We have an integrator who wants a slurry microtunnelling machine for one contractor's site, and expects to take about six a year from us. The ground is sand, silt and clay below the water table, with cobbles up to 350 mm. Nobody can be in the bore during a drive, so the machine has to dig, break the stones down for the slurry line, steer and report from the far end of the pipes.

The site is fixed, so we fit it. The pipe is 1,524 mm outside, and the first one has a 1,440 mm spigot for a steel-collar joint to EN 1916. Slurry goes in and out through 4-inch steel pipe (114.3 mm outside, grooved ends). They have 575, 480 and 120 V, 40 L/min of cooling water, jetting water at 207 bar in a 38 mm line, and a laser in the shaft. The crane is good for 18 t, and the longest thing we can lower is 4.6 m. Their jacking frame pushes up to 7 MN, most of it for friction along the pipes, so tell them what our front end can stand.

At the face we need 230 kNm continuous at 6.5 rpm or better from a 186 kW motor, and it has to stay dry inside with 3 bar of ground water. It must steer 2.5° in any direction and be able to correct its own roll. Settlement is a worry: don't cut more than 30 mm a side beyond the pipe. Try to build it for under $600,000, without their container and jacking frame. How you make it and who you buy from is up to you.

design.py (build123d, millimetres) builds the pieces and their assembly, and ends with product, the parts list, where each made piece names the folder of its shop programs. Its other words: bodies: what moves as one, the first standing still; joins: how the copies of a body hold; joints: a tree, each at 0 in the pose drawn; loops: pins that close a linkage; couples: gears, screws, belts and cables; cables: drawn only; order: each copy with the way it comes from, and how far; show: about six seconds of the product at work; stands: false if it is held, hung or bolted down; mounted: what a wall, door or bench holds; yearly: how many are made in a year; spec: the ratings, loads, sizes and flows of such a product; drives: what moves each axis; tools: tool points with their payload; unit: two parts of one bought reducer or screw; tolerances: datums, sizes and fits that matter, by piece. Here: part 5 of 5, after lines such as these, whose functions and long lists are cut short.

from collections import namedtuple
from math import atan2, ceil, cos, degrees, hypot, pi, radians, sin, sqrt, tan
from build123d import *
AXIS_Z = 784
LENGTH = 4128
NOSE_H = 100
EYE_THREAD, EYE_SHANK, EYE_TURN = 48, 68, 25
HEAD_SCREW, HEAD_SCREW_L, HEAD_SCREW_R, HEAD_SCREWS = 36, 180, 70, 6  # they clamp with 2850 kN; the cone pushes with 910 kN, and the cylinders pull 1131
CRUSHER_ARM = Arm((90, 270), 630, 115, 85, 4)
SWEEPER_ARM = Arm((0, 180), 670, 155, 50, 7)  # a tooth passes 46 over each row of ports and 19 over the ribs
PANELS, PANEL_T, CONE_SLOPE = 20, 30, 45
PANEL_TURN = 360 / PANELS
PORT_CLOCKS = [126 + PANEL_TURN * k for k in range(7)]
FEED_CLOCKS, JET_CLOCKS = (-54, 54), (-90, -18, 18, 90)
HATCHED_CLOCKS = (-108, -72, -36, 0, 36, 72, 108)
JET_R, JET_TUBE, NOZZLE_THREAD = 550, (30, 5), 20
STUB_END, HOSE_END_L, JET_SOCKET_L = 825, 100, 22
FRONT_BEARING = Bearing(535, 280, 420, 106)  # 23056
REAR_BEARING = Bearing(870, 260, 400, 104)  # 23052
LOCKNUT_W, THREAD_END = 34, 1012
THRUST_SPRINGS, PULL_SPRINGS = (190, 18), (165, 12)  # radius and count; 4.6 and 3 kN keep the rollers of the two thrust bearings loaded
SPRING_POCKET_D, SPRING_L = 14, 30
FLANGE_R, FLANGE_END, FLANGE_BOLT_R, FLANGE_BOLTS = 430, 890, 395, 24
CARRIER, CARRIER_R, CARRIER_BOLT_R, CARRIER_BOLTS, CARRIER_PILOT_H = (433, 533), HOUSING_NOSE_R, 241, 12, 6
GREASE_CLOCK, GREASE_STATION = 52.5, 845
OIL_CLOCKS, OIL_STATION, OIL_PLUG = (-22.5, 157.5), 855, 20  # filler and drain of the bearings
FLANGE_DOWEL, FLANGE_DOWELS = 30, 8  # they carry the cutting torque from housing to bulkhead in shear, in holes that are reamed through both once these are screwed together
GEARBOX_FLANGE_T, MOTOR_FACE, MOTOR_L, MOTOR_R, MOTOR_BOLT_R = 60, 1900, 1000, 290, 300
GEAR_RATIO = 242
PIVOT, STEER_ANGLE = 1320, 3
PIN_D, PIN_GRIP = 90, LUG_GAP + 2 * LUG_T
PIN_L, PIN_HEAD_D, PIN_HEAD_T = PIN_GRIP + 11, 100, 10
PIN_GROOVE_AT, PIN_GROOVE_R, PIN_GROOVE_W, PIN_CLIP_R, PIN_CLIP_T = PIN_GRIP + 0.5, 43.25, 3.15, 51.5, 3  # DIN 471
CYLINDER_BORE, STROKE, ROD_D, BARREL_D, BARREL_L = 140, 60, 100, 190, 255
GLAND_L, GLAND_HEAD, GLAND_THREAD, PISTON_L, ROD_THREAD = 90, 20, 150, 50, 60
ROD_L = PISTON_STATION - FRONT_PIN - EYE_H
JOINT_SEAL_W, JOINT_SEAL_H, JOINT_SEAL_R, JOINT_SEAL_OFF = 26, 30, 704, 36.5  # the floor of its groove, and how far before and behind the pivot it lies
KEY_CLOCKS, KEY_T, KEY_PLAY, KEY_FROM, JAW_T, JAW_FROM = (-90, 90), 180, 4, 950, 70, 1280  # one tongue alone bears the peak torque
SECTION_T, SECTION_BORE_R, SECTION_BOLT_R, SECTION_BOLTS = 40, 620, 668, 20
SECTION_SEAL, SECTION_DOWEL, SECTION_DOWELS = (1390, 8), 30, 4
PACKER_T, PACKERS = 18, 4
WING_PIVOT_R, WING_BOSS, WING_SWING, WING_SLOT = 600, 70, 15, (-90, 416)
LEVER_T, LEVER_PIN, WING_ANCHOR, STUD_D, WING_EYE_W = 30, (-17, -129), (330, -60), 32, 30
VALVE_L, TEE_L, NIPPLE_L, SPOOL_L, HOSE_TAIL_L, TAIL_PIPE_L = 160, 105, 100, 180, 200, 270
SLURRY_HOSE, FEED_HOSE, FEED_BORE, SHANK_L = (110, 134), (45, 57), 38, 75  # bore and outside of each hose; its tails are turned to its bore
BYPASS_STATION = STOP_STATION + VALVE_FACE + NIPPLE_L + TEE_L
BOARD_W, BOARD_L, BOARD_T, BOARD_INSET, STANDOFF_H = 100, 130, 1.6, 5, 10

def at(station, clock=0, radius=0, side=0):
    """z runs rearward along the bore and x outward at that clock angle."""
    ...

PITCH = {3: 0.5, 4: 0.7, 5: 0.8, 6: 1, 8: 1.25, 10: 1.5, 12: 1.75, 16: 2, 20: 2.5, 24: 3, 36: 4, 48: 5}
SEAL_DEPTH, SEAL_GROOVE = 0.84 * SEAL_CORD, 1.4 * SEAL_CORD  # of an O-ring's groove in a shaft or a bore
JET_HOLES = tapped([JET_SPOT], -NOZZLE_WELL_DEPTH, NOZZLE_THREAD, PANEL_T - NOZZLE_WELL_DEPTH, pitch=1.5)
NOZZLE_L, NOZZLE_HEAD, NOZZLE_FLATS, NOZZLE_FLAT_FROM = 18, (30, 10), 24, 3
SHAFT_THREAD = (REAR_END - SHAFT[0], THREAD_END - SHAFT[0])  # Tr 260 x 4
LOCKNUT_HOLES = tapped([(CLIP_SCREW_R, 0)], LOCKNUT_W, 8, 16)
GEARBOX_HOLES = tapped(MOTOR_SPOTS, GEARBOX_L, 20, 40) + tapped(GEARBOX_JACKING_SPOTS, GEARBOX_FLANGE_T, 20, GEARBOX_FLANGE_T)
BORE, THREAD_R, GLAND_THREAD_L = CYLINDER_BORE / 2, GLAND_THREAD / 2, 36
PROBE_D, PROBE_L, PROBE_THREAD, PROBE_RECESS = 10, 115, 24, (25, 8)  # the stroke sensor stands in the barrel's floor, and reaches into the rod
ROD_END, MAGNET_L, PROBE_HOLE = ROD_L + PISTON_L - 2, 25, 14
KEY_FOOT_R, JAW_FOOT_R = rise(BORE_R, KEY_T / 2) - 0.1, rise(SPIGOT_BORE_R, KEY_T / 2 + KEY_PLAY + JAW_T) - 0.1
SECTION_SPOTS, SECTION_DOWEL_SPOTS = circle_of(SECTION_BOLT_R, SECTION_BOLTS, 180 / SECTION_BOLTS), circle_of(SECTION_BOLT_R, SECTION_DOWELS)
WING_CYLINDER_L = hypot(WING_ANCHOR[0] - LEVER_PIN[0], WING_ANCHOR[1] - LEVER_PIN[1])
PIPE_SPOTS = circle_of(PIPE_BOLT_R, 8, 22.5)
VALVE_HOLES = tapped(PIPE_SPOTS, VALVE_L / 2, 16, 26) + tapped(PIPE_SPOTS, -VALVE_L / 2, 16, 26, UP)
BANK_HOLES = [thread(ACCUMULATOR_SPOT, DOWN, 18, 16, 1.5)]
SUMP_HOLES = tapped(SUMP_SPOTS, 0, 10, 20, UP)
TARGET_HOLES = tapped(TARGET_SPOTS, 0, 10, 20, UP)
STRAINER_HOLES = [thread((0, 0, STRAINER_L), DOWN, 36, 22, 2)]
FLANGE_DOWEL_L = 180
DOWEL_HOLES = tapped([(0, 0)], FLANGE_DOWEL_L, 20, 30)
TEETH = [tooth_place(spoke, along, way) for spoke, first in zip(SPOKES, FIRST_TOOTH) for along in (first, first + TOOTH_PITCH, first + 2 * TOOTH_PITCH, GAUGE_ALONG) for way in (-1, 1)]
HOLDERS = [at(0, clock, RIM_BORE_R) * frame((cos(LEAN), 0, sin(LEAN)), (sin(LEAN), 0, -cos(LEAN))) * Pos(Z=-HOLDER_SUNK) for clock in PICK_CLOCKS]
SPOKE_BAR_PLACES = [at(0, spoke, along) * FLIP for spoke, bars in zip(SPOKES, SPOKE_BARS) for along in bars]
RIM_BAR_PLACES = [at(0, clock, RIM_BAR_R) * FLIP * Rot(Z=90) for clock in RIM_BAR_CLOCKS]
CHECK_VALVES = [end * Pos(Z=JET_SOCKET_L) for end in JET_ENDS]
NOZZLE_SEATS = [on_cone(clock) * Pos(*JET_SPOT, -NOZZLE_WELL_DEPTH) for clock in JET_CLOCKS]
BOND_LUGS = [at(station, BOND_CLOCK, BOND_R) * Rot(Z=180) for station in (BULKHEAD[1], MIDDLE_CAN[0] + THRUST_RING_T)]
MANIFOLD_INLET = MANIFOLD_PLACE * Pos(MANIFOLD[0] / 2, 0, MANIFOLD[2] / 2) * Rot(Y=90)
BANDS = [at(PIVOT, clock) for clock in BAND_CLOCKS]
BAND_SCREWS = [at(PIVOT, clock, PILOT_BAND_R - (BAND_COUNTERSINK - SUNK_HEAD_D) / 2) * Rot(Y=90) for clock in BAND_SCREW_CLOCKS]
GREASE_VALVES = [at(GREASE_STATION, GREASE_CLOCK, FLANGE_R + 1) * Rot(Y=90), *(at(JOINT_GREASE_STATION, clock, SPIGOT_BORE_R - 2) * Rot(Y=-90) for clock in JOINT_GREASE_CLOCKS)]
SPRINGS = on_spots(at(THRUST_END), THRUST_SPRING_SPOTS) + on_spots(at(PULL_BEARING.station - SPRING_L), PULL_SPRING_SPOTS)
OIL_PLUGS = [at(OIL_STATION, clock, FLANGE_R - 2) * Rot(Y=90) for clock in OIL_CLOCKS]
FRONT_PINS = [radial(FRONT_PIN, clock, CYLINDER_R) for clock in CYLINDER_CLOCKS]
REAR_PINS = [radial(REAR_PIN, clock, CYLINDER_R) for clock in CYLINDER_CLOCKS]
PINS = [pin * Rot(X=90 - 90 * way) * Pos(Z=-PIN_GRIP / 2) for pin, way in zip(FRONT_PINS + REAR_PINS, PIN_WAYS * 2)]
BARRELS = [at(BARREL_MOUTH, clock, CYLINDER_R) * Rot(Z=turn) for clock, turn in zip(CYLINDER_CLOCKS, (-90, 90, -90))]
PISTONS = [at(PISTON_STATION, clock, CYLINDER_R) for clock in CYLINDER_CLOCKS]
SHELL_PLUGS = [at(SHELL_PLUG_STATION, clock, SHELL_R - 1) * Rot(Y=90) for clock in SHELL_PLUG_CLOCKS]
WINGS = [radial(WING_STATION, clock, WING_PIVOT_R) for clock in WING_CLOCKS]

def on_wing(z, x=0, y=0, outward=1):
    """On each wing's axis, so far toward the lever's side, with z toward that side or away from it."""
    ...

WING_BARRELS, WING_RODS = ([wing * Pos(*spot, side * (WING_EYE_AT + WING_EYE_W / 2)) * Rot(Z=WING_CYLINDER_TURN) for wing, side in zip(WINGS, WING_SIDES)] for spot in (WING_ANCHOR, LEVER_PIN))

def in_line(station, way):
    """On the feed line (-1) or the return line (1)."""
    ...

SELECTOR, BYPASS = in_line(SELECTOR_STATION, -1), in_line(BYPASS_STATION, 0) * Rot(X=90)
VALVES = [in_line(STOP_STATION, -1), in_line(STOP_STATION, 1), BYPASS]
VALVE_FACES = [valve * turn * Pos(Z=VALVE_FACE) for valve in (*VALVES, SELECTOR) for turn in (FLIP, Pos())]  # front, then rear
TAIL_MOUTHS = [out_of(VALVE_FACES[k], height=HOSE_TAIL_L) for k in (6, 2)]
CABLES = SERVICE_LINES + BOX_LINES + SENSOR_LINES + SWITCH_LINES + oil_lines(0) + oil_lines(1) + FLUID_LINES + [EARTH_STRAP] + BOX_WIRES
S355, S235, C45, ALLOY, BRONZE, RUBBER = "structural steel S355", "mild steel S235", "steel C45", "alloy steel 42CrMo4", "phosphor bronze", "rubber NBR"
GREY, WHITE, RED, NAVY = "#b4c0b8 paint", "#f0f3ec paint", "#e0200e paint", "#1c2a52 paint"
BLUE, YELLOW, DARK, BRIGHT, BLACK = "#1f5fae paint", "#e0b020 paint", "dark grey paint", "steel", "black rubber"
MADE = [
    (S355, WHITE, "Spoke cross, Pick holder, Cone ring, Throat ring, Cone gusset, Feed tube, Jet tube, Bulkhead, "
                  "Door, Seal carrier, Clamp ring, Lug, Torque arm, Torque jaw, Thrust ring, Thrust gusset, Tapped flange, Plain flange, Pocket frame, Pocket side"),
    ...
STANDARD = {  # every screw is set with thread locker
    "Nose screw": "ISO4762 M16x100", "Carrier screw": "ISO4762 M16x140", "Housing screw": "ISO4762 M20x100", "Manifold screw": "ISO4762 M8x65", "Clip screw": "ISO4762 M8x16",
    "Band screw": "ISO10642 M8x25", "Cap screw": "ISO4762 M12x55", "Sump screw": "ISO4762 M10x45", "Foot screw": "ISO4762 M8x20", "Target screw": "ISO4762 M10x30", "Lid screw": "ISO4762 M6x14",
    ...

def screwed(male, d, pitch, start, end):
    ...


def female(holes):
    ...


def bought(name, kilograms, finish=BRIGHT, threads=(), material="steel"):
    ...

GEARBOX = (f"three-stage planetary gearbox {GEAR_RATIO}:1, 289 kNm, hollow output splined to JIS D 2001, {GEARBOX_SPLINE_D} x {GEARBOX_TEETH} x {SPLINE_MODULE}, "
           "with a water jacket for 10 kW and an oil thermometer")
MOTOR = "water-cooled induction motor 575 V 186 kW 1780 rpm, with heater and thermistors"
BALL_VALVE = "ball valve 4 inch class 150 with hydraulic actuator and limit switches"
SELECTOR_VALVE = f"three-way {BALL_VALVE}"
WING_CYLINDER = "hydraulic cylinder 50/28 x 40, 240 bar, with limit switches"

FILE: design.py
BOUGHT = {
    "Carbide tip": bought("tungsten carbide tip 58 x 14 x 14", 0.12, RED, material="tungsten carbide"),
    "Pick": bought("conical carbide pick, 22 mm shank with spring sleeve", 0.42, RED),
    "Lifting eye": bought("high-tensile eye bolt M48, grade 80, 18 t in line", 6, "#a8601e paint", [screwed(True, EYE_THREAD, PITCH[EYE_THREAD], 0, -EYE_SHANK)]),
    "Eye plug": bought("socket screw plug M48 x 40", 0.45, "zinc steel", [screwed(True, EYE_THREAD, PITCH[EYE_THREAD], 0, -40)]),
    "Head screw": bought(f"socket head cap screw M{HEAD_SCREW} x {HEAD_SCREW_L}, class 10.9, tightened to 475 kN", 1.85, "blackened steel",
                         [screwed(True, HEAD_SCREW, PITCH[HEAD_SCREW], 84 - HEAD_SCREW_L, -HEAD_SCREW_L)]),
    "Flange dowel": bought(f"pull-out dowel ISO 8735, {FLANGE_DOWEL} m6 x {FLANGE_DOWEL_L}", 0.9, threads=female(DOWEL_HOLES)),
    "Gearbox washer": bought("hardened washer ISO 7089, size 24, 380 HV", 0.032, "blackened steel"),
    "Front inner ring": bought("spherical roller bearing 23056", 31), "Front outer ring": bought("spherical roller bearing 23056", 21),
    "Rear inner ring": bought("spherical roller bearing 23052", 28), "Rear outer ring": bought("spherical roller bearing 23052", 19),
    "Shaft washer": bought("spherical roller thrust bearing 29352", 33), "Housing washer": bought("spherical roller thrust bearing 29352", 16),
    "Rear shaft washer": bought("spherical roller thrust bearing 29252", 12), "Rear housing washer": bought("spherical roller thrust bearing 29252", 6),
    "Preload spring": bought(f"compression spring 2.5 x 13.5, 36 free, {SPRING_L} fitted, 43 N/mm", 0.012, material="spring steel"),
    "Locknut": bought("bearing locknut HM 3052, Tr 260 x 4", 5.7, threads=[screwed(False, REAR_BEARING.bore, 4, 0, LOCKNUT_W), *female(LOCKNUT_HOLES)]),
    "Locking clip": bought("locking clip MS 3052", 0.02),
    "Lip seal": bought("fabric-reinforced lip seal 290 x 330 x 18, 10 bar", 0.3, BLACK, material=RUBBER),
    "Bonded seal": bought("bonded seal M16, 16.7 x 24 x 1.5", 0.003, "zinc steel"), "Nozzle seal": bought("bonded seal M20, 20.7 x 28 x 1.5, 400 bar", 0.003, "stainless steel", material="stainless steel 316"),
    "Joint seal": bought(f"articulation lip seal {2 * JOINT_SEAL_R} x {JOINT_SEAL_W} x {JOINT_SEAL_H}, 5 bar", 3, BLACK, material=RUBBER),
    "Pipe seal": bought("sliding wedge seal EN 681-1 for a 1440 spigot, 5 bar", 2.3, BLACK, material="rubber EPDM"),
    "Gearbox case": bought(GEARBOX, 1480, BLUE, female(GEARBOX_HOLES)), "Gearbox output": bought(GEARBOX, 450), "Gearbox input": bought(GEARBOX, 70),
    "Motor stator": bought(MOTOR, 1020, BLUE), "Motor rotor": bought(MOTOR, 380),
    "Bearing ball": bought("spherical plain bearing GE 90 UK-2RS", 1.45), "Bearing socket": bought("spherical plain bearing GE 90 UK-2RS", 1.3),
    "Pin circlip": bought(f"circlip DIN 471 {PIN_D} x {PIN_CLIP_T}", 0.045, "blackened steel", material="spring steel"),
    "Stud circlip": bought("circlip DIN 471 32 x 1.5", 0.004, "blackened steel", material="spring steel"),
    "Piston seal": bought("piston seal 140 x 117 x 16 with anti-extrusion rings, 500 bar", 0.09, BLACK, material="TPU"),
    "Rod seal": bought("rod U-cup 100 x 115 x 13 with back-up ring, 500 bar", 0.035, BLACK, material="TPU"),
    "Scraper": bought("rod scraper 100 x 110 x 7", 0.01, BLACK, material="TPU"),
    "Piston guide": bought("split guide ring 140 x 135 x 9.5", 0.013, "grey plastic", material="phenolic laminate"),
    "Rod guide": bought("split guide ring 100 x 105 x 25", 0.025, "grey plastic", material="phenolic laminate"),
    "Bore seal": bought("polyurethane O-ring 135 x 5, 93 Shore A", 0.01, BLACK, material="TPU"),
    "Back-up ring": bought("back-up ring 135.6 x 144 x 1.7, 95 Shore A", 0.004, BLACK, material="TPU"),
    "Neck seal": bought("polyurethane O-ring 54 x 5, 93 Shore A", 0.004, BLACK, material="TPU"),
    "Oil plug": bought("taper plug DIN 906 M20 x 1.5", 0.017, "zinc steel", [screwed(True, OIL_PLUG, 1.5, 0, -10)]),
    "Feed reducer": bought(f"weld-on reducer, 76.1 tube to {FEED_HOSE[0]} mm hose", 0.6, WHITE),
    "Jet socket": bought("weld-on socket M20 x 1.5 for 30 tube, 400 bar", 0.1, WHITE, [screwed(False, 20, 1.5, JET_SOCKET_L, 0)]),
    "Check valve": bought("check valve M20 x 1.5 to 10 mm hose, 400 bar, 80 L/min, soft seat", 0.18, "stainless steel", [screwed(True, 20, 1.5, 0, -14)], "stainless steel 316"),
    "Line valve": bought("check valve M36 x 2, 350 bar, 300 L/min, soft seat", 0.9, "stainless steel", [screwed(True, 36, 2, 0, -18)], "stainless steel 316"),
    "Large grommet": bought("split grommet 58 x 66 for 10 plate", 0.02, BLACK, material=RUBBER), "Small grommet": bought("split grommet 30 x 38 for 10 plate", 0.01, BLACK, material=RUBBER),
    "Burst valve": bought("hose-burst valve 500 bar with 4-20 mA pressure transducer", 0.25, "zinc steel", [screwed(True, 16, 1.5, 0, -12)]),
    "Stroke sensor": bought("magnetostrictive in-cylinder stroke sensor 60 mm, 600 bar, 24 V, 4-20 mA", 0.2, "stainless steel", [screwed(True, PROBE_THREAD, 1.5, 0, -14)], "stainless steel 316"),
    "Position magnet": bought("ring magnet in a non-magnetic screw-in holder M24 x 1.5", 0.06, "brass", [screwed(True, PROBE_THREAD, 1.5, 0, MAGNET_L)], "brass"),
    "Sensor socket": bought("keyed panel socket M12 x 1, 24 V, IP68", 0.02, "brass", [screwed(True, 12, 1, 0, -9)], "brass"),
    "Slurry transducer": bought("flush pressure transducer 10 bar, 24 V, 4-20 mA", 0.3, "stainless steel", [screwed(True, 20, 1.5, 0, -18)], "stainless steel 316"),
    "Inlet elbow": bought("adjustable hose elbow M20 x 1.5, 250 bar", 0.2, "zinc steel", [screwed(True, 20, 1.5, 0, -14)]),
    "Hose nipple": bought("hose nipple M16 x 1.5, 400 bar", 0.06, "zinc steel", [screwed(True, 16, 1.5, 0, -11)]),
    "Grease valve": bought("grease check valve with a relief, adjustable from 3 to 10 bar, M16 x 1.5 taper", 0.1, "zinc steel", [screwed(True, 16, 1.5, 0, -13)]),
    "Bond lug": bought("tubular cable lug M12, 70 mm2", 0.04, "copper", material="copper"),
    "Sensor hub": bought("fieldbus input hub 24 V, twelve M12 inputs and a bus socket", 0.8, "black plastic", material="PA6"),
    "Inclinometer": bought("two-axis inclinometer 24 V", 0.5, "aluminium", material="aluminium"),
    "Wing barrel": bought(WING_CYLINDER, 3.5, YELLOW), "Wing rod": bought(WING_CYLINDER, 1.5, "chrome"),
    "Valve body": bought(BALL_VALVE, 42, BLUE, female(VALVE_HOLES)), "Valve ball": bought(BALL_VALVE, 5, "stainless steel"),
    "Selector body": bought(SELECTOR_VALVE, 45, BLUE, female(VALVE_HOLES)), "Selector ball": bought(SELECTOR_VALVE, 5, "stainless steel"),
    "Pipe flange": bought("slip-on flange ASME B16.5, 4 inch class 150", 5.9, DARK), "Pipe tee": bought("butt-weld tee ASME B16.9, 4 inch schedule 80", 6, DARK),
    "Sump pump": bought("submersible sump pump 480 V 0.4 kW with float switch", 12, RED, female(SUMP_HOLES)),
    "Valve bank": bought("nine-station solenoid valve bank 500 bar with pilot checks, port reliefs and a 240 bar reducer, 24 V 8 W coils; three spools spring to bypass", 35, DARK, female(BANK_HOLES)),
    "Accumulator": bought("diaphragm accumulator 0.32 L, 250 bar", 1.7, DARK, [screwed(True, 18, 1.5, 0, -14)]),
    "Power pack": bought("hydraulic power pack 480 V 1.5 kW, 1.9 L/min, 500 bar", 48, BLUE),
    "Grease pump": bought("multi-line grease pump 24 V 50 W, five metering pistons, 200 bar, with a 4-20 mA pressure transducer", 11, RED),
    "Laser target": bought("active laser target 24 V with two inclinometers", 12, YELLOW, female(TARGET_HOLES), "aluminium"),
    "Camera": bought("camera with microphone 24 V", 0.9, "black plastic", material="aluminium"),
    "Lamp": bought("LED work lamp 24 V 10 W", 0.6, "white plastic", material="aluminium"),
    "Gas detector": bought("methane detector 24 V, 4-20 mA", 1, RED, material="aluminium"),
    "Water coupling": bought("bulkhead water coupling M36 x 2", 0.5, "brass", [screwed(True, 36, 2, 0, -50)], "brass"),
    "Service socket": bought("keyed panel socket M36 x 2, shell 44, 4 poles, 600 V 16 A", 0.3, "aluminium", [screwed(True, 36, 2, 0, -40)], "aluminium"),
    "Heater socket": bought("keyed panel socket M36 x 2, shell 34, 5 poles, 250 V 10 A", 0.25, "aluminium", [screwed(True, 36, 2, 0, -40)], "aluminium"),
    "Data socket": bought("keyed panel socket M36 x 2, shell 24, 12 poles, 60 V", 0.2, "aluminium", [screwed(True, 36, 2, 0, -40)], "aluminium"),
    "Jet strainer": bought("in-line strainer 207 bar for 38 mm line, M63 x 2", 6, "stainless steel", [screwed(True, 63, 2, 0, -60), *female(STRAINER_HOLES)], "stainless steel 316"),
    "Motor socket": bought("keyed power socket M63 x 2, 1000 V 350 A, earth pin bonded to its shell", 2.5, "aluminium", [screwed(True, 63, 2, 0, -60)], "aluminium"),
    "Stop button": bought("emergency stop button 24 V 6 A, two breaking contacts", 0.06, "red plastic", [screwed(True, 22, 1, 0, -10)], "PA6"),
    "Box socket": bought("keyed panel socket M20 x 1.5, shell 20, 19 poles, 60 V 5 A", 0.05, "brass", [screwed(True, 20, 1.5, 0, -14)], "brass"),
    "Mains socket": bought("keyed panel socket M20 x 1.5, shell 30, 4 poles, 600 V 10 A", 0.09, "brass", [screwed(True, 20, 1.5, 0, -14)], "brass"),
    "Blanking plug": bought("blanking plug M20 x 1.5, IP68", 0.03, "brass", [screwed(True, 20, 1.5, 0, -8)], "brass"),
    "Earth lug": bought("ring terminal M4, 2.5 mm2", 0.002, "brass", material="brass"),
    "Standoff": bought("male-female standoff M4 x 10", 0.004, "brass", [screwed(True, 4, 0.7, 0, -6), screwed(False, 4, 0.7, STANDOFF_H, 2)], "brass"),
    "Power supply": bought("power supply 480 V to 24 V 10 A", 1.1, "aluminium", material="aluminium"),
    "Breaker": bought("three-pole circuit breaker 480 V 6 A", 0.35, "grey plastic", material="PA6"),
    "Stop contactor": bought("four-pole safety contactor 480 V 9 A with protective separation, 24 V coil", 0.4, "grey plastic", material="PA6"),
    "Contactor": bought("contactor 480 V 9 A with overload relay, 24 V coil", 0.45, "grey plastic", material="PA6"),
    "Pump relay": bought("relay 24 V 20 A with a 5 A fuse, 1 W coil", 0.06, "black plastic", material="PA6"),
}
PIECES = {name: {"folder": name.lower().replace(" ", "_"), "material": material, "finish": finish} for material, finish, names in MADE for name in names.split(", ")}
PIECES |= {name: {"bought": size} for name, size in STANDARD.items()} | BOUGHT
for name in ("Nose can", "Skirt can", "Middle can", "Tail can"):
    PIECES[name]["inside"] = WHITE
for name, threads in {
    "Drive shaft": [screwed(True, REAR_BEARING.bore, 4, *SHAFT_THREAD)],
    "Cylinder barrel": [screwed(False, GLAND_THREAD, 3, 0, GLAND_THREAD_L)], "Cylinder gland": [screwed(True, GLAND_THREAD, 3, 7, GLAND_THREAD_L)],
    "Piston rod": [screwed(True, ROD_THREAD, 3, ROD_L + SEAL_GROOVE, ROD_END)], "Piston": [screwed(False, ROD_THREAD, 3, SEAL_GROOVE, PISTON_L)],
    "Jet nozzle": [screwed(True, NOZZLE_THREAD, 1.5, -3, -NOZZLE_L)], "Jet panel": female(JET_HOLES),
}.items():
    PIECES[name]["threads"] = threads


def n(piece, *numbers):
    return [f"{piece}-{number}" for number in numbers]


def upto(piece, last, first=1):
    return n(piece, *range(first, last + 1))


def one(names, number=1):
    return [f"{name}-{number}" for name in names.split(", ")]


def joined(kind, copies, *others):
    """Each copy to each of the others."""
    return [[copy, other, kind] for copy in copies for other in others]


def paired(kind, copies, others):
    return [[copy, other, kind] for copy, other in zip(copies, others)]


TOOTH_COPIES, TIP_COPIES = upto("Drag tooth", len(TEETH)), upto("Carbide tip", len(TEETH))
HOLDER_COPIES, PICK_COPIES = upto("Pick holder", len(HOLDERS)), upto("Pick", len(HOLDERS))
SPOKE_BAR_COPIES = upto("Wear bar", len(SPOKE_BAR_PLACES))
RIM_BAR_COPIES = upto("Wear bar", len(SPOKE_BAR_PLACES + RIM_BAR_PLACES), len(SPOKE_BAR_PLACES) + 1)
HUB_BAR_COPIES, RIDGE_BAR_COPIES = upto("Long wear bar", 3), upto("Long wear bar", 9, 4)
PANEL_AT = {round(clock % 360 / PANEL_TURN): f"{piece}-{k + 1}"
            for piece, clocks in (("Cone panel", HATCHED_CLOCKS), ("Jet panel", JET_CLOCKS), ("Feed panel", FEED_CLOCKS), ("Port panel", PORT_CLOCKS)) for k, clock in enumerate(clocks)}
PANEL_COPIES, RIB_COPIES, GUSSET_COPIES = [PANEL_AT[k] for k in range(PANELS)], upto("Cone rib", PANELS), upto("Cone gusset", PANELS)
NEXT_PANELS = PANEL_COPIES[1:] + PANEL_COPIES[:1]
ARM_COPIES, GAUGE_COPIES = upto("Crusher arm", 2) + upto("Sweeper arm", 2), TOOTH_COPIES[6::8] + TOOTH_COPIES[7::8]
HANGER_COPIES = upto("Long hanger", 2) + upto("Short hanger", 2)
SPRING_COPIES = upto("Preload spring", len(SPRINGS))
CYLINDERS, SIDES = (1, 2, 3), (1, 2)
LINE_PIPES = ["Pipe spool-1", "Pipe nipple-1", "Hose tail-4", "Pipe nipple-2", "Pipe nipple-3", "Pipe nipple-4", "Hose tail-3", "Pipe spool-1"]  # in each flange
VALVE_NAMES = ("feed valve", "return valve", "bypass valve")

BODIES = {
    "rear shield": [],
    "front shield": [
        *one("Nose can, Skirt can, Bond lug, Bond bolt, Bulkhead, Cone ring, Throat ring, Door, Door gasket, Slurry transducer, Jet manifold, Inlet elbow, Sensor hub, Inclinometer, Lifting eye, Eye boss, "
             "Front outer ring, Housing washer, Rear housing washer, Rear outer ring, Bearing housing, Grease seal, Carrier seal, Seal carrier, Lantern ring, Grease plug, Clamp ring, Gearbox case, Motor stator"),
        *PANEL_COPIES, *RIB_COPIES, *GUSSET_COPIES, *upto("Feed tube", 2), *upto("Jet tube", 4), *upto("Jet nozzle", 4), *upto("Hose tail", 2), *upto("Door bolt", 6), *upto("Manifold screw", 2),
        *upto("Hose nipple", 4), *upto("Lip seal", 3), *upto("Carrier screw", CARRIER_BOLTS), *upto("Housing screw", 4), *upto("Flange dowel", FLANGE_DOWELS), *upto("Gearbox bolt", FLANGE_BOLTS),
        *upto("Gearbox washer", FLANGE_BOLTS), *upto("Flange seal", 2), *upto("Oil plug", 2), *upto("Feed reducer", 2), *upto("Jet socket", 4), *upto("Check valve", 4), *upto("Nozzle seal", 4),
        *upto("Shell plug", 2), *SPRING_COPIES, "Grease valve-1",
        *upto("Motor bolt", 8), *upto("Lug", 6), *upto("Steering pin", 3), *upto("Pin circlip", 3), *upto("Bearing ball", 3), *upto("Torque arm", 2), *upto("Foot screw", 28, 25)],
    "head": [
        *one("Spoke cross, Rim, Crusher rotor, Nose, Nose seal, Drive shaft, Wear sleeve, Hub seal, Front inner ring, Thrust collar, Shaft washer, Bearing spacer, Rear shaft washer, Rear inner ring, "
             "Locknut, Locking clip, Clip screw, Gearbox output"), *upto("Head screw", HEAD_SCREWS),
        *ARM_COPIES, *upto("Nose screw", 6), *upto("Bonded seal", 6), *TOOTH_COPIES, *TIP_COPIES, *HOLDER_COPIES, *PICK_COPIES, *SPOKE_BAR_COPIES, *RIM_BAR_COPIES, *HUB_BAR_COPIES, *RIDGE_BAR_COPIES],
    "motor rotor": one("Motor rotor, Gearbox input"),
    **{f"barrel {k}": [*one("Cylinder barrel, Cylinder gland, Bore seal, Back-up ring, Rod guide, Rod seal, Scraper, Stroke sensor, Sensor socket", k),
                       *one("Cylinder eye, Bearing socket", k + 3), *n("Burst valve", 2 * k - 1, 2 * k)] for k in CYLINDERS},
    **{f"rod {k}": [*one("Piston rod, Piston, Piston screw, Neck seal, Piston seal, Position magnet, Cylinder eye, Bearing socket", k), *n("Piston guide", k, k + 3)] for k in CYLINDERS},
    **{f"wing {k}": [*n("Wing", k), *n("Wing shaft", k), *n("Wing lever", k), *n("End washer", k, k + 2), *n("End bolt", k, k + 2), *n("Lever stud", k), *n("Stud circlip", k)] for k in SIDES},
    **{f"wing barrel {k}": n("Wing barrel", k) for k in SIDES},
    **{f"wing rod {k}": n("Wing rod", k) for k in SIDES},
    **{name: n("Valve ball", k + 1) for k, name in enumerate(VALVE_NAMES)},
    "selector": ["Selector ball-1"],
}

JOINS = [  # arc welds throughout
    *joined("weld", ["Rim-1", "Crusher rotor-1", *ARM_COPIES, *TOOTH_COPIES, *SPOKE_BAR_COPIES, *HUB_BAR_COPIES], "Spoke cross-1"),
    *joined("weld", ARM_COPIES, "Crusher rotor-1"), *joined("weld", HOLDER_COPIES + RIM_BAR_COPIES + GAUGE_COPIES, "Rim-1"), *joined("weld", RIDGE_BAR_COPIES, "Nose-1"),
    *paired("solder", TIP_COPIES, TOOTH_COPIES),  # brazed in the same induction heat that hardens the tooth
    *paired("press", PICK_COPIES, HOLDER_COPIES),  # the sleeve grips the holder, and the pick turns in its sleeve
    *joined("weld", PANEL_COPIES, "Cone ring-1", "Throat ring-1"), *paired("weld", PANEL_COPIES, NEXT_PANELS), *joined("weld", one("Cone ring, Bulkhead, Skirt can") + upto("Shell plug", 2), "Nose can-1"),
    *paired("weld", 2 * RIB_COPIES + 2 * GUSSET_COPIES, 2 * (PANEL_COPIES + NEXT_PANELS)), *joined("weld", GUSSET_COPIES, "Throat ring-1", "Bulkhead-1"),
    *joined("weld", [*upto("Feed tube", 2), *upto("Jet tube", 4), *upto("Hose tail", 2), *upto("Lug", 6)], "Bulkhead-1"),
    *paired("weld", upto("Feed tube", 2) + upto("Jet tube", 4), upto("Feed panel", 2) + upto("Jet panel", 4)), *joined("weld", upto("Torque arm", 2), "Skirt can-1"),
    *paired("weld", upto("Feed reducer", 2) + upto("Jet socket", 4), upto("Feed tube", 2) + upto("Jet tube", 4)), *paired("weld", upto("Eye boss", 3), one("Skirt can, Tail can, Tail can")),
    *joined("press", one("Wear sleeve, Front inner ring, Shaft washer, Rear shaft washer, Rear inner ring"), "Drive shaft-1"),
    *joined("press", upto("Lip seal", 3), "Seal carrier-1"), *joined("press", upto("Flange dowel", FLANGE_DOWELS), "Bulkhead-1"),
    ["Gearbox input-1", "Motor rotor-1", "press"],
    # Rubber rings hold by their own stretch or squeeze
    *joined("press", [*upto("Flange seal", 2), "Carrier seal-1"], "Bearing housing-1"), ["Grease seal-1", "Seal carrier-1", "press"],
    *paired("press", one("Hub seal, Nose seal, Pipe seal") + upto("Section seal", 2), one("Wear sleeve, Spoke cross, Adapter ring") + upto("Tapped flange", 2)),
    *paired("press", upto("Neck seal", 3) + upto("Piston seal", 3), upto("Piston rod", 3) + upto("Piston", 3)),
    *paired("press", upto("Bore seal", 3) + upto("Back-up ring", 3) + upto("Rod seal", 3) + upto("Scraper", 3), 4 * upto("Cylinder gland", 3)),
    *paired("press", upto("Large grommet", 2) + upto("Small grommet", 2), HANGER_COPIES),
    *paired("press", upto("Large wing seal", 2) + upto("Small wing seal", 2), upto("Large bush", 2) + upto("Small bush", 2)),
    *paired("weld", upto("Cylinder eye", 6), upto("Piston rod", 3) + upto("Cylinder barrel", 3)), *paired("press", upto("Bearing socket", 6), upto("Cylinder eye", 6)),
    *paired("snap", upto("Piston guide", 6) + upto("Rod guide", 3), 2 * upto("Piston", 3) + upto("Cylinder gland", 3)),  # split rings spring into their grooves
    *paired("snap", upto("Pin circlip", 6) + upto("Stud circlip", 4), upto("Steering pin", 6) + upto("Lever stud", 2) + upto("Anchor stud", 2)),
    *joined("weld", ["Middle can-1", "Spigot-1", *upto("Lug", 12, 7), *upto("Torque jaw", 4), *upto("Thrust gusset", 6)], "Thrust ring-1"),
    *joined("weld", upto("Torque jaw", 4), "Spigot-1"), *joined("glue", upto("Packer", PACKERS), "Plain flange-2"),
    *joined("weld", ["Tapped flange-1", *upto("Pocket frame", 2), *upto("Pocket side", 4), *upto("Thrust gusset", 6), *HANGER_COPIES], "Middle can-1"), ["Plain flange-2", "Adapter ring-1", "weld"],
    *joined("weld", ["Plain flange-1", "Tapped flange-2", "Target hanger-1", *upto("Pipe saddle", 2), *upto("Shelf gusset", 4), *upto("Service panel", 2)], "Tail can-1"),
    *joined("weld", n("Shelf gusset", 1, 2), "Left shelf-1"), *joined("weld", n("Shelf gusset", 3, 4), "Right shelf-1"),
    *paired("press", upto("Alignment pin", 2 * SECTION_DOWELS), sorted(SECTION_DOWELS * upto("Tapped flange", 2))),
    *paired("weld", upto("Pocket side", 4), n("Pocket frame", 1, 2, 1, 2)), *paired("weld", upto("Anchor stud", 2), upto("Pocket side", 2)),
    *paired("press", upto("Large bush", 2) + upto("Small bush", 2), upto("Pocket side", 4)), *paired("weld", upto("Lever stud", 2), upto("Wing lever", 2)),
    *paired("weld", upto("Pipe flange", 8), LINE_PIPES), *paired("weld", upto("Pipe nipple", 4) + upto("Tail pipe", 2), n("Pipe tee", 1, 2, 2, 1, 1, 2)),
    *joined("weld", [*upto("Box end", 2), *upto("Box foot", 2), "Box frame-1"], "Box trough-1"),
]

ALONG, UPRIGHT = [0, 1, 0], [0, 0, 1]
SWING = [-STEER_ANGLE, STEER_ANGLE]
KEY_ROLL = round(degrees(KEY_PLAY / JAW_FOOT_R), 2)  # the front shield rolls through the play of its torque arms


def point(place, x=0, y=0, z=0):
    return [round(v, 3) for v in (place * Pos(x, y, z)).position]


def way(place, x=0, y=0, z=1):
    return [round(v, 6) for v in (place * Pos(x, y, z)).position - place.position]


def wing_stroke():
    pin = Vector(LEVER_PIN).rotate(Axis.Z, WING_SWING)
    return round((pin - Vector(WING_ANCHOR)).length - WING_CYLINDER_L - 0.1, 1)

JOINTS = [
    # The front shield tilts on the pilot band, and could also slide on it by the stroke of the cylinders; the controller keeps their mean at mid stroke
    {"name": "steer", "type": "ball", "on": "rear shield", "moves": "front shield", "at": point(at(PIVOT)), "axis": ALONG, "range": {"tilt": SWING, "lean": SWING, "turn": [-KEY_ROLL, KEY_ROLL]}},
    {"name": "head", "type": "hinge", "on": "front shield", "moves": "head", "at": point(at(FRONT_BEARING.station)), "axis": ALONG},
    {"name": "motor", "type": "hinge", "on": "front shield", "moves": "motor rotor", "at": point(at(MOTOR_FACE)), "axis": ALONG},
    *({"name": f"rear eye {k}", "type": "ball", "on": "rear shield", "moves": f"barrel {k}", "at": point(pin), "axis": ALONG, "range": {"tilt": SWING, "lean": SWING, "turn": SWING}}
      for k, pin in zip(CYLINDERS, REAR_PINS)),
    *({"name": f"cylinder {k}", "type": "slide", "on": f"barrel {k}", "moves": f"rod {k}", "at": point(barrel), "axis": [0, -1, 0], "range": [0.5 - STROKE / 2, STROKE / 2 - 0.5]}
      for k, barrel in zip(CYLINDERS, BARRELS)),
    *({"name": f"wing {k}", "type": "hinge", "on": "rear shield", "moves": f"wing {k}", "at": point(wing), "axis": way(wing), "range": [0, WING_SWING]} for k, wing in zip(SIDES, WINGS)),
    *({"name": f"wing anchor {k}", "type": "hinge", "on": "rear shield", "moves": f"wing barrel {k}", "at": point(barrel), "axis": way(barrel), "range": [-1, 2]}
      for k, barrel in zip(SIDES, WING_BARRELS)),
    *({"name": f"wing cylinder {k}", "type": "slide", "on": f"wing barrel {k}", "moves": f"wing rod {k}", "at": point(barrel), "axis": way(barrel, 1, 0, 0), "range": [wing_stroke(), 0]}
      for k, barrel in zip(SIDES, WING_BARRELS)),
    *({"name": name, "type": "hinge", "on": "rear shield", "moves": name, "at": point(valve), "axis": UPRIGHT, "range": [0, 90]} for name, valve in zip(VALVE_NAMES, VALVES)),
    {"name": "selector", "type": "hinge", "on": "rear shield", "moves": "selector", "at": point(SELECTOR), "axis": UPRIGHT, "range": [-90, 0]},  # 0 feeds the chamber, -90 the cone
]
LOOPS = [
    *({"between": [f"rod {k}", "front shield"], "type": "ball", "at": point(pin), "axis": way(pin)} for k, pin in zip(CYLINDERS, FRONT_PINS)),
    *({"between": [f"wing rod {k}", f"wing {k}"], "at": point(rod), "axis": way(rod)} for k, rod in zip(SIDES, WING_RODS)),
]
DRIVES = [  # a cylinder's brake is its pair of pilot checks in the valve bank
    {"joint": "head", "by": one("Motor stator, Motor rotor"), "rated": 230000, "peak": 289000, "speed": 46.2, "brake": False},  # 998 N m x 242 x 0.955; the top speed is at 63 Hz
    *({"joint": f"cylinder {k}", "by": [f"Cylinder barrel-{k}", f"Piston rod-{k}"], "rated": 766000, "peak": 766000, "speed": 2, "brake": True} for k in CYLINDERS),  # pushing; they pull 377 kN
    *({"joint": f"wing cylinder {k}", "by": [f"Wing barrel-{k}", f"Wing rod-{k}"], "rated": 32000, "peak": 32000, "speed": 23, "brake": True} for k in SIDES),  # pulling, which swings the wing out
    *({"joint": name, "by": [f"Valve body-{k + 1}", f"Valve ball-{k + 1}"], "rated": 600, "peak": 600, "speed": 30} for k, name in enumerate(VALVE_NAMES)),
    {"joint": "selector", "by": one("Selector body, Selector ball"), "rated": 600, "peak": 600, "speed": 30},
]


# ---------------------------------------------------------------- order of assembly

def rear(distance=1500):
    return [0, distance, 0]


def front(distance=800):
    return [0, -distance, 0]


def up(distance=400):
    return [0, 0, distance]


def put(copies, *moves):
    """The moves lead from its place outward."""
    return {"put": [copies] if isinstance(copies, str) else copies, **({"path": list(moves)} if moves else {})}


def group(name, *steps):
    return {"group": name, "steps": list(steps)}


def lifted(copies, places, lift, *moves):
    """Each copy leaves along its own z first."""
    return [put(copy, way(place, z=lift), *moves) for copy, place in zip(copies, places)]


def pipe_bolts(flange):
    face, bolts = VALVE_FACES[flange - 1], upto("Pipe bolt", 8 * flange, 8 * flange - 7)
    return [put([bolt for bolt, (x, y) in zip(bolts, PIPE_SPOTS) if x * side > 0], way(face, z=50), up(300 * side)) for side in (-1, 1)]


def cylinder_steps(k):
    barrel, pin = BARRELS[k - 1], FRONT_PINS[k - 1]
    return [
        group(f"gland {k}", put(f"Cylinder gland-{k}"), put(f"Rod seal-{k}", rear(200)), put(f"Scraper-{k}", front(200)), put(one("Rod guide, Back-up ring", k), rear(200)), put(f"Bore seal-{k}", rear(200))),
        group(f"rod {k}", put(f"Piston rod-{k}"), put(f"Cylinder eye-{k}", front(200)), put([f"Bearing socket-{k}", f"Bearing ball-{k}"], way(pin, z=200)),
              put(f"@gland {k}", rear(300)), put(one("Neck seal, Position magnet", k), rear(200)), put(f"Piston-{k}", rear(200)), put(f"Piston screw-{k}", way(PISTONS[k - 1], 0, 100, 0)),
              put(f"Piston seal-{k}", rear(200)), put(f"Piston guide-{k}", front(20)), put(f"Piston guide-{k + 3}", rear(200))),
        group(f"cylinder {k}", put(f"Cylinder barrel-{k}"), put(f"Cylinder eye-{k + 3}", rear(200)), put([f"Bearing socket-{k + 3}", f"Bearing ball-{k + 3}"], way(pin, z=200)),
              put(f"Stroke sensor-{k}", front(300)), put(f"Sensor socket-{k}", way(barrel, -100, 0, 0)), put(f"@rod {k}", front(300)), put(n("Burst valve", 2 * k - 1, 2 * k), way(barrel, 100, 0, 0))),
        put(f"@cylinder {k}", rear())]


def front_pinned(k):
    pin = PINS[k - 1]
    return [put(f"Steering pin-{k}", way(pin, z=-PIN_GRIP - 80), rear(1700)), put(f"Pin circlip-{k}", way(pin, z=70), rear(1700))]


def rear_pinned(k):
    """Under the thrust ring, then back into line with the lugs, between the hose hangers."""
    pin, inward, outward = PINS[k + 2], to_middle(REAR_PINS[k - 1], 0.29), to_middle(REAR_PINS[k - 1], -0.24)
    return [put(f"Steering pin-{k + 3}", way(pin, z=-PIN_L - 3), inward, rear(600), way(pin, z=PIN_L + 3), outward, rear(1100)),
            put(f"Pin circlip-{k + 3}", way(pin, z=20), inward, rear(600), outward, rear(1100))]


def to_middle(place, share):
    """That share of the way from a place to the axis."""
    return [round(-share * place.position.X, 1), 0, round(share * (AXIS_Z - place.position.Z), 1)]


def wing_steps(k):
    hub = on_wing(0)[k - 1]
    near, far, leave = (lambda d: way(hub, z=d)), (lambda d: way(hub, z=-d)), [to_middle(hub, 0.5), rear(1000)]
    return [
        group(f"large bush {k}", put(f"Large bush-{k}"), put(f"Large wing seal-{k}", near(100))), group(f"small bush {k}", put(f"Small bush-{k}"), put(f"Small wing seal-{k}", far(100))),
        group(f"lever {k}", put(f"Wing lever-{k}"), put(f"Lever stud-{k}", near(100))),
        put(f"@large bush {k}", near(30), *leave), put(f"@small bush {k}", far(30), *leave), put(f"Wing-{k}", front(16), way(WINGS[k - 1], 0, 300, 0)), put(f"Wing shaft-{k}", near(145), *leave),
        put(f"End washer-{k + 2}", far(10), *leave), put(f"End bolt-{k + 2}", far(35), *leave), put(f"@lever {k}", near(35), *leave), put(f"End washer-{k}", near(40), *leave),
        put(f"End bolt-{k}", near(75), *leave), put([f"Wing barrel-{k}", f"Wing rod-{k}"], near(45), *leave), put(n("Stud circlip", k, k + 2), near(15), *leave)]


def beside_motor(height, side):
    """From a spot near the wall to the free lane between the motor and the shelves."""
    lane = 370 if side > 0 else -370
    return [-0.3 * side, 0, -0.3 * height], [lane - 0.7 * side, 0, 0], up(100 - 0.7 * height)


def off_shelf(copies, side, lift=5):
    return put(copies, up(lift), [-330 * side, 0, 0], rear())


WELD_FRONT_SHIELD = [
    put("Bulkhead-1"), put(GUSSET_COPIES, front(200)), put("Throat ring-1", front(500)), *(put(panel, front(500)) for panel in PANEL_COPIES), put(RIB_COPIES, front()),
    put(upto("Jet tube", 4) + upto("Feed tube", 2), rear(700)), put(upto("Jet socket", 4), rear(300)), put("Nose can-1", front()), put("Cone ring-1", front(300)),
    *lifted(upto("Shell plug", 2), SHELL_PLUGS, 100), group("skirt", put("Skirt can-1"), put(upto("Torque arm", 2), rear(700))), put("@skirt", rear(400)),
    put("Eye boss-1", up(150)), put(upto("Lug", 6), rear(700)), put(upto("Hose tail", 2), rear(900)), put(upto("Feed reducer", 2), rear(700))]  # then it is stress-relieved by vibration, since a furnace would soften the cone, and ground
FIT_BULKHEAD = [
    *lifted(upto("Nozzle seal", 4) + upto("Jet nozzle", 4), 2 * NOZZLE_SEATS, 60, front()), put("Bond lug-1", rear()), put("Bond bolt-1", rear()),
    put("Door gasket-1", rear()), put("Door-1", rear()), put([*upto("Door bolt", 6), "Slurry transducer-1"], rear()),
    group("manifold", put("Jet manifold-1"), put("Inlet elbow-1", way(MANIFOLD_INLET, z=100)), put(upto("Hose nipple", 4), rear(100))),
    put(["@manifold", "Sensor hub-1", "Inclinometer-1"], rear()), put(upto("Manifold screw", 2) + upto("Foot screw", 28, 25), rear())]
FIT_DRIVE = [
    group("carrier", put("Seal carrier-1"), put("Grease plug-1", way(at(0, GREASE_CLOCK), 60, 0, 0)), *(put(copy, front(200)) for copy in ("Lip seal-3", "Lantern ring-1", "Lip seal-2", "Lip seal-1")),
          put("Grease seal-1", rear(100))),
    group("housing", put("Bearing housing-1"), put(SPRING_COPIES[:THRUST_SPRINGS[1]], front(300)), put(SPRING_COPIES[THRUST_SPRINGS[1]:], rear(300))),
    group("cartridge", put("Drive shaft-1"), put("Wear sleeve-1", front(500)), put(one("Front inner ring, Front outer ring"), rear(800)), put("Thrust collar-1", rear(800)),
          put(one("Shaft washer, Housing washer"), rear(800)), put("Bearing spacer-1", rear(800)), put("@housing", rear(800)),
          put(one("Rear shaft washer, Rear housing washer"), rear(400)), put(one("Rear inner ring, Rear outer ring"), rear(400)), put("Locknut-1", rear(400)),
          put("Locking clip-1", rear(15), up(100)), put("Clip screw-1", rear(300)), put(one("Carrier seal, Flange seal"), front()), put("@carrier", front(500)), put("Clamp ring-1", front(400)),
          put(upto("Carrier screw", CARRIER_BOLTS), front(500)), put("Hub seal-1", front(300)), put("Flange seal-2", rear(400)), *lifted(upto("Oil plug", 2), OIL_PLUGS, 60)),
    put("@cartridge", rear()), put(upto("Housing screw", 4), rear()), put(upto("Flange dowel", FLANGE_DOWELS), rear()), put("Grease valve-1", way(GREASE_VALVES[0], z=25), rear()),
    put(one("Gearbox case, Gearbox output, Gearbox input"), rear(800)), put(upto("Gearbox washer", FLANGE_BOLTS), rear()), put(upto("Gearbox bolt", FLANGE_BOLTS), rear())]
FIT_CYLINDERS = [*(step for k in CYLINDERS for step in (*cylinder_steps(k), *front_pinned(k))),
                 *(put(copy, rear(30), to_middle(valve, 0.04), rear()) for copy, valve in zip(upto("Check valve", 4), CHECK_VALVES))]
FIT_MIDDLE = [
    *(group(f"pocket {k}", put(f"Pocket frame-{k}"), put(f"Pocket side-{k}", way(on_wing(0)[k - 1], z=100)), put(f"Pocket side-{k + 2}", way(on_wing(0)[k - 1], z=-100)),
            put(f"Anchor stud-{k}", way(on_wing(0)[k - 1], z=100))) for k in SIDES),
    group("middle", put("Thrust ring-1"), put(upto("Lug", 12, 7), front(300)), put("Spigot-1", front(400)), put(upto("Torque jaw", 4), front(400)),
          put("Middle can-1", rear(300)), put([*upto("Thrust gusset", 6), "@pocket 1", "@pocket 2"], rear(1000)),
          put(HANGER_COPIES, rear(500)), put("Tapped flange-1", rear(200)), put(upto("Large grommet", 2) + upto("Small grommet", 2), rear(500)),
          put(upto("Alignment pin", SECTION_DOWELS), rear(200)), *wing_steps(1), *wing_steps(2), *lifted(upto("Grease valve", len(GREASE_VALVES), 2), GREASE_VALVES[1:], 100),
          put("Bond lug-2", rear(5), to_middle(BOND_LUGS[1], 0.6), rear(1000)), put("Bond bolt-2", rear(45), to_middle(BOND_LUGS[1], 0.6), rear(1000)),
          put("Joint seal-2", front(300)), put("Joint seal-1", front(300)), *(put(copy, way(band, 100, 0, 0)) for copy, band in zip(upto("Pilot band", len(BANDS)), BANDS)),
          *lifted(upto("Band screw", len(BAND_SCREWS)), BAND_SCREWS, 60)),
    put("@middle", rear(1800)),
    *(step for k in CYLINDERS for step in rear_pinned(k)),  # a fitter reaches these from inside, before the motor fills the can
    put(one("Motor stator, Motor rotor"), rear(900)), put(upto("Motor bolt", 8), rear())]
BUILD_SLURRY_LINES = [
    *(group(f"tee {k}", put(f"Pipe tee-{k}"), put(f"Pipe nipple-{k}", front(200)), put(f"Pipe nipple-{5 - k}", [200 * (3 - 2 * k), 0, 0]), put(f"Tail pipe-{k}", rear(200)),
            put(f"Pipe flange-{2 * k}", front(200)), put(f"Pipe flange-{7 - k}", [200 * (3 - 2 * k), 0, 0])) for k in SIDES),
    group("spool", put("Pipe spool-1"), put("Pipe flange-1", rear(200)), put("Pipe flange-8", front(200))),
    group("feed tail", put("Hose tail-3"), put("Pipe flange-7", rear(200))), group("return tail", put("Hose tail-4"), put("Pipe flange-3", rear(200))),
    group("slurry lines", put(["Valve body-3", "Valve ball-3"]), put(n("Pipe gasket", 5, 6), up(-300)), put("@tee 1", [-300, 0, 0]), put("@tee 2", [300, 0, 0]), *pipe_bolts(5), *pipe_bolts(6),
          put(n("Pipe gasket", 2, 4), front(200)), *(put([f"Valve body-{k}", f"Valve ball-{k}"], front(300)) for k in SIDES), *pipe_bolts(2), *pipe_bolts(4),
          put(n("Pipe gasket", 1, 3), front(200)), put(["@spool", "@return tail"], front(300)), *pipe_bolts(1), *pipe_bolts(3), put("Pipe gasket-8", front(200)),
          put(one("Selector body, Selector ball"), front(300)), *pipe_bolts(8), put("Pipe gasket-7", front(200)), put("@feed tail", front(300)), *pipe_bolts(7))]
BUILD_JUNCTION_BOX = group(
    "junction box", put("Box trough-1"), put("Box end-1", front(100)), put("Box end-2", rear(100)), put(upto("Box foot", 2), up(-100)), put("Box frame-1", up(100)),
    put(upto("Standoff", 8), up()), put([*upto("IO board", 2), "Power supply-1", "Earth lug-1", "Breaker-1", "Pump relay-1", "Stop contactor-1", *upto("Contactor", 2)], up()), put(upto("Box screw", 21), up()),
    put([*upto("Box socket", 7), "Mains socket-1"], front(100)), put(upto("Box socket", 10, 8) + n("Mains socket", 2, 3) + upto("Blanking plug", 3), rear(100)))
FIT_TAIL = [
    group("tail", put("Tail can-1"), put("Plain flange-1", front(200)), put(upto("Pipe saddle", 2)[:1], rear()), put(n("Shelf gusset", 1, 3), rear()), put(n("Shelf gusset", 2, 4), rear()),
          put(one("Left shelf, Right shelf"), rear()), put("Target hanger-1", rear()), put(["Pipe saddle-2", *upto("Service panel", 2)], rear(400)), put(n("Eye boss", 2, 3), up(150)), put("Tapped flange-2", rear(200)),
          put(upto("Alignment pin", 2 * SECTION_DOWELS, SECTION_DOWELS + 1), rear(200)), off_shelf("Sensor hub-2", 1, -5), off_shelf(n("Foot screw", 29, 30), 1, -70),
          put("Sump pump-1", up(330), rear()), put(upto("Sump screw", 2), front(1000)), *BUILD_SLURRY_LINES, put("@slurry lines", up(130), rear()),
          put(upto("Saddle cap", 4), up(360), rear()), put(upto("Cap screw", 8), up(400), rear()),
          off_shelf("Valve bank-1", -1), off_shelf(upto("Foot screw", 4), -1, 150), off_shelf("Accumulator-1", -1, 20), off_shelf("Power pack-1", -1), off_shelf(upto("Foot screw", 8, 5), -1, 360),
          off_shelf("Grease pump-1", 1), off_shelf(upto("Foot screw", 12, 9), 1, 320), off_shelf("Inclinometer-2", 1), off_shelf(n("Foot screw", 13, 14), 1, 80),
          BUILD_JUNCTION_BOX, off_shelf("@junction box", 1), off_shelf(upto("Foot screw", 18, 15), 1, 220), off_shelf("Lid gasket-1", 1),
          group("lid", put("Box lid-1"), put("Stop button-1", up(100))), off_shelf("@lid", 1, 60), off_shelf(upto("Lid screw", 6), 1, 60),
          put(one("Camera, Lamp, Gas detector"), front(10), up(-120), front(1000)), put(upto("Foot screw", 24, 19), front(150), up(-120), front(1000)),
          put("Laser target-1", rear()), put(upto("Target screw", 4), front(1000)),
          group("strainer", put("Jet strainer-1"), put("Line valve-1", front(100))),
          put([*upto("Water coupling", 3), "@strainer"], front(70), [0, 0, -50], [300, 0, 0], up(-150), rear()),
          put(one("Data socket, Service socket, Heater socket, Motor socket"), front(70), [0, 0, -50], [-300, 0, 0], up(-150), rear())),
    put("Section seal-1", rear(600)), put("@tail", rear(700)),
    *(put(f"Section bolt-{k + 1}", rear(85), *beside_motor(x, y), rear(1600)) for k, (x, y) in enumerate(SECTION_SPOTS)),
    group("adapter", put("Adapter ring-1"), put("Plain flange-2", front(200)), put("Pipe seal-1", rear(200))),
    put("Section seal-2", rear(300)), put("@adapter", rear(300)), put(upto("Section bolt", 2 * SECTION_BOLTS, SECTION_BOLTS + 1), rear(300)), put(upto("Packer", PACKERS), rear(300))]
FIT_HEAD = [
    *(group(f"tooth {k + 1}", put(tooth), put(tip, front(50))) for k, (tooth, tip) in enumerate(zip(TOOTH_COPIES, TIP_COPIES))),
    group("head", put("Spoke cross-1"), put("Crusher rotor-1", rear(200)),
          *(put(arm, way(at(0, spoke), 300, 0, 100)) for arm, spoke in zip(ARM_COPIES, CRUSHER_ARM.clocks + SWEEPER_ARM.clocks)), put("Rim-1", front(200)), put(HOLDER_COPIES, front(200)),
          put(SPOKE_BAR_COPIES + RIM_BAR_COPIES + HUB_BAR_COPIES, front(200)), put([f"@tooth {k + 1}" for k in range(len(TEETH))], front(200))),
    group("nose", put("Nose-1"), put(RIDGE_BAR_COPIES, front(200))),
    put("@head", front()), put(upto("Head screw", HEAD_SCREWS), front(400)), put("Nose seal-1", front(100)), put("@nose", front(300)), put(upto("Bonded seal", 6), front(200)), put(upto("Nose screw", 6), front(400)),
    *lifted(PICK_COPIES, HOLDERS, 120), put([*upto("Lifting eye", 2), "Eye plug-1"], up(200))]
ORDER = WELD_FRONT_SHIELD + FIT_BULKHEAD + FIT_DRIVE + FIT_CYLINDERS + FIT_MIDDLE + FIT_TAIL + FIT_HEAD
FACE_LOAD = 570000  # N, from 3 bar of ground on the whole face; the jacks are tripped before the cylinders' pressures add up to 2300000, the most that the joint may carry

product = {
    "name": "Slurry microtunnelling machine, 1524 mm",
    "yearly": 6,
    "pieces": PIECES,
    "bodies": BODIES,
    "joins": JOINS,
    "joints": JOINTS,
    "loops": LOOPS,
    "couples": [{"follows": "motor", "drive": "head", "ratio": GEAR_RATIO, "between": one("Gearbox input, Gearbox output"), "unit": True}],
    "drives": DRIVES,
    "tools": [{"on": "Nose-1", "at": point(at(-NOSE_H)), "payload_kg": 0}],
    "cables": CABLES,
    "tolerances": {"together": [["Bearing housing", "Bulkhead"]]},  # the gearbox goes on as it is sold
    "order": ORDER,
    "show": [
        {"move": {"steer.turn": 0, "head": 90}, "seconds": 1.2, "steady": True},
        {"move": {"steer.turn": 0, "head": 150, "steer.tilt": 2.8, "wing 1": WING_SWING, "wing 2": WING_SWING}, "seconds": 1},
        {"move": {"steer.turn": 0, "head": 230, "steer.tilt": -2.8}, "seconds": 1.2},
        {"move": {"steer.turn": 0, "head": 290, "steer.tilt": 0, "steer.lean": 2.8, "selector": -90}, "seconds": 1},
        {"move": {"steer.turn": 0, "head": 360, "steer.lean": -2.8, "selector": 0}, "seconds": 1.2},
        {"move": {"steer.turn": 0, "head": 270, "steer.lean": 0, "wing 1": 0, "wing 2": 0, "feed valve": 90, "return valve": 90, "bypass valve": 90}, "seconds": 1.4},
    ],
    "stands": False,  # it hangs from the crane, and then lies in the bore with the pipe string behind it
    "mounted": ["Adapter ring-1"],  # the first pipe bears on it, and the ground holds the whole shell
    "spec": {
        "size": [2 * AXIS_Z, LENGTH, None], "grams": 16329000, "volts": 575, "watts": 186000, "hot": {"Motor stator-1": 120},  # its winding, inside the water jacket
        "loads": [{"joint": "head", "newton_metres": 230000}, {"on": "Spoke cross-1", "newtons": FACE_LOAD, "way": ALONG},
                  {"in": "Cylinder barrel-1", "bar": 500}, {"in": "Jet manifold-1", "bar": 207}, {"in": "Pipe tee-1", "bar": 10}],
        "flows": [{"of": "water", "bar": 10, "in": point(TAIL_MOUTHS[1], z=-5), "out": point(in_line(BYPASS_STATION + TEE_L + TAIL_PIPE_L - 5, 1)),
                   "open": {"return valve": 0}, "shut": {"return valve": 90}, "bore": 90}],
    },
}
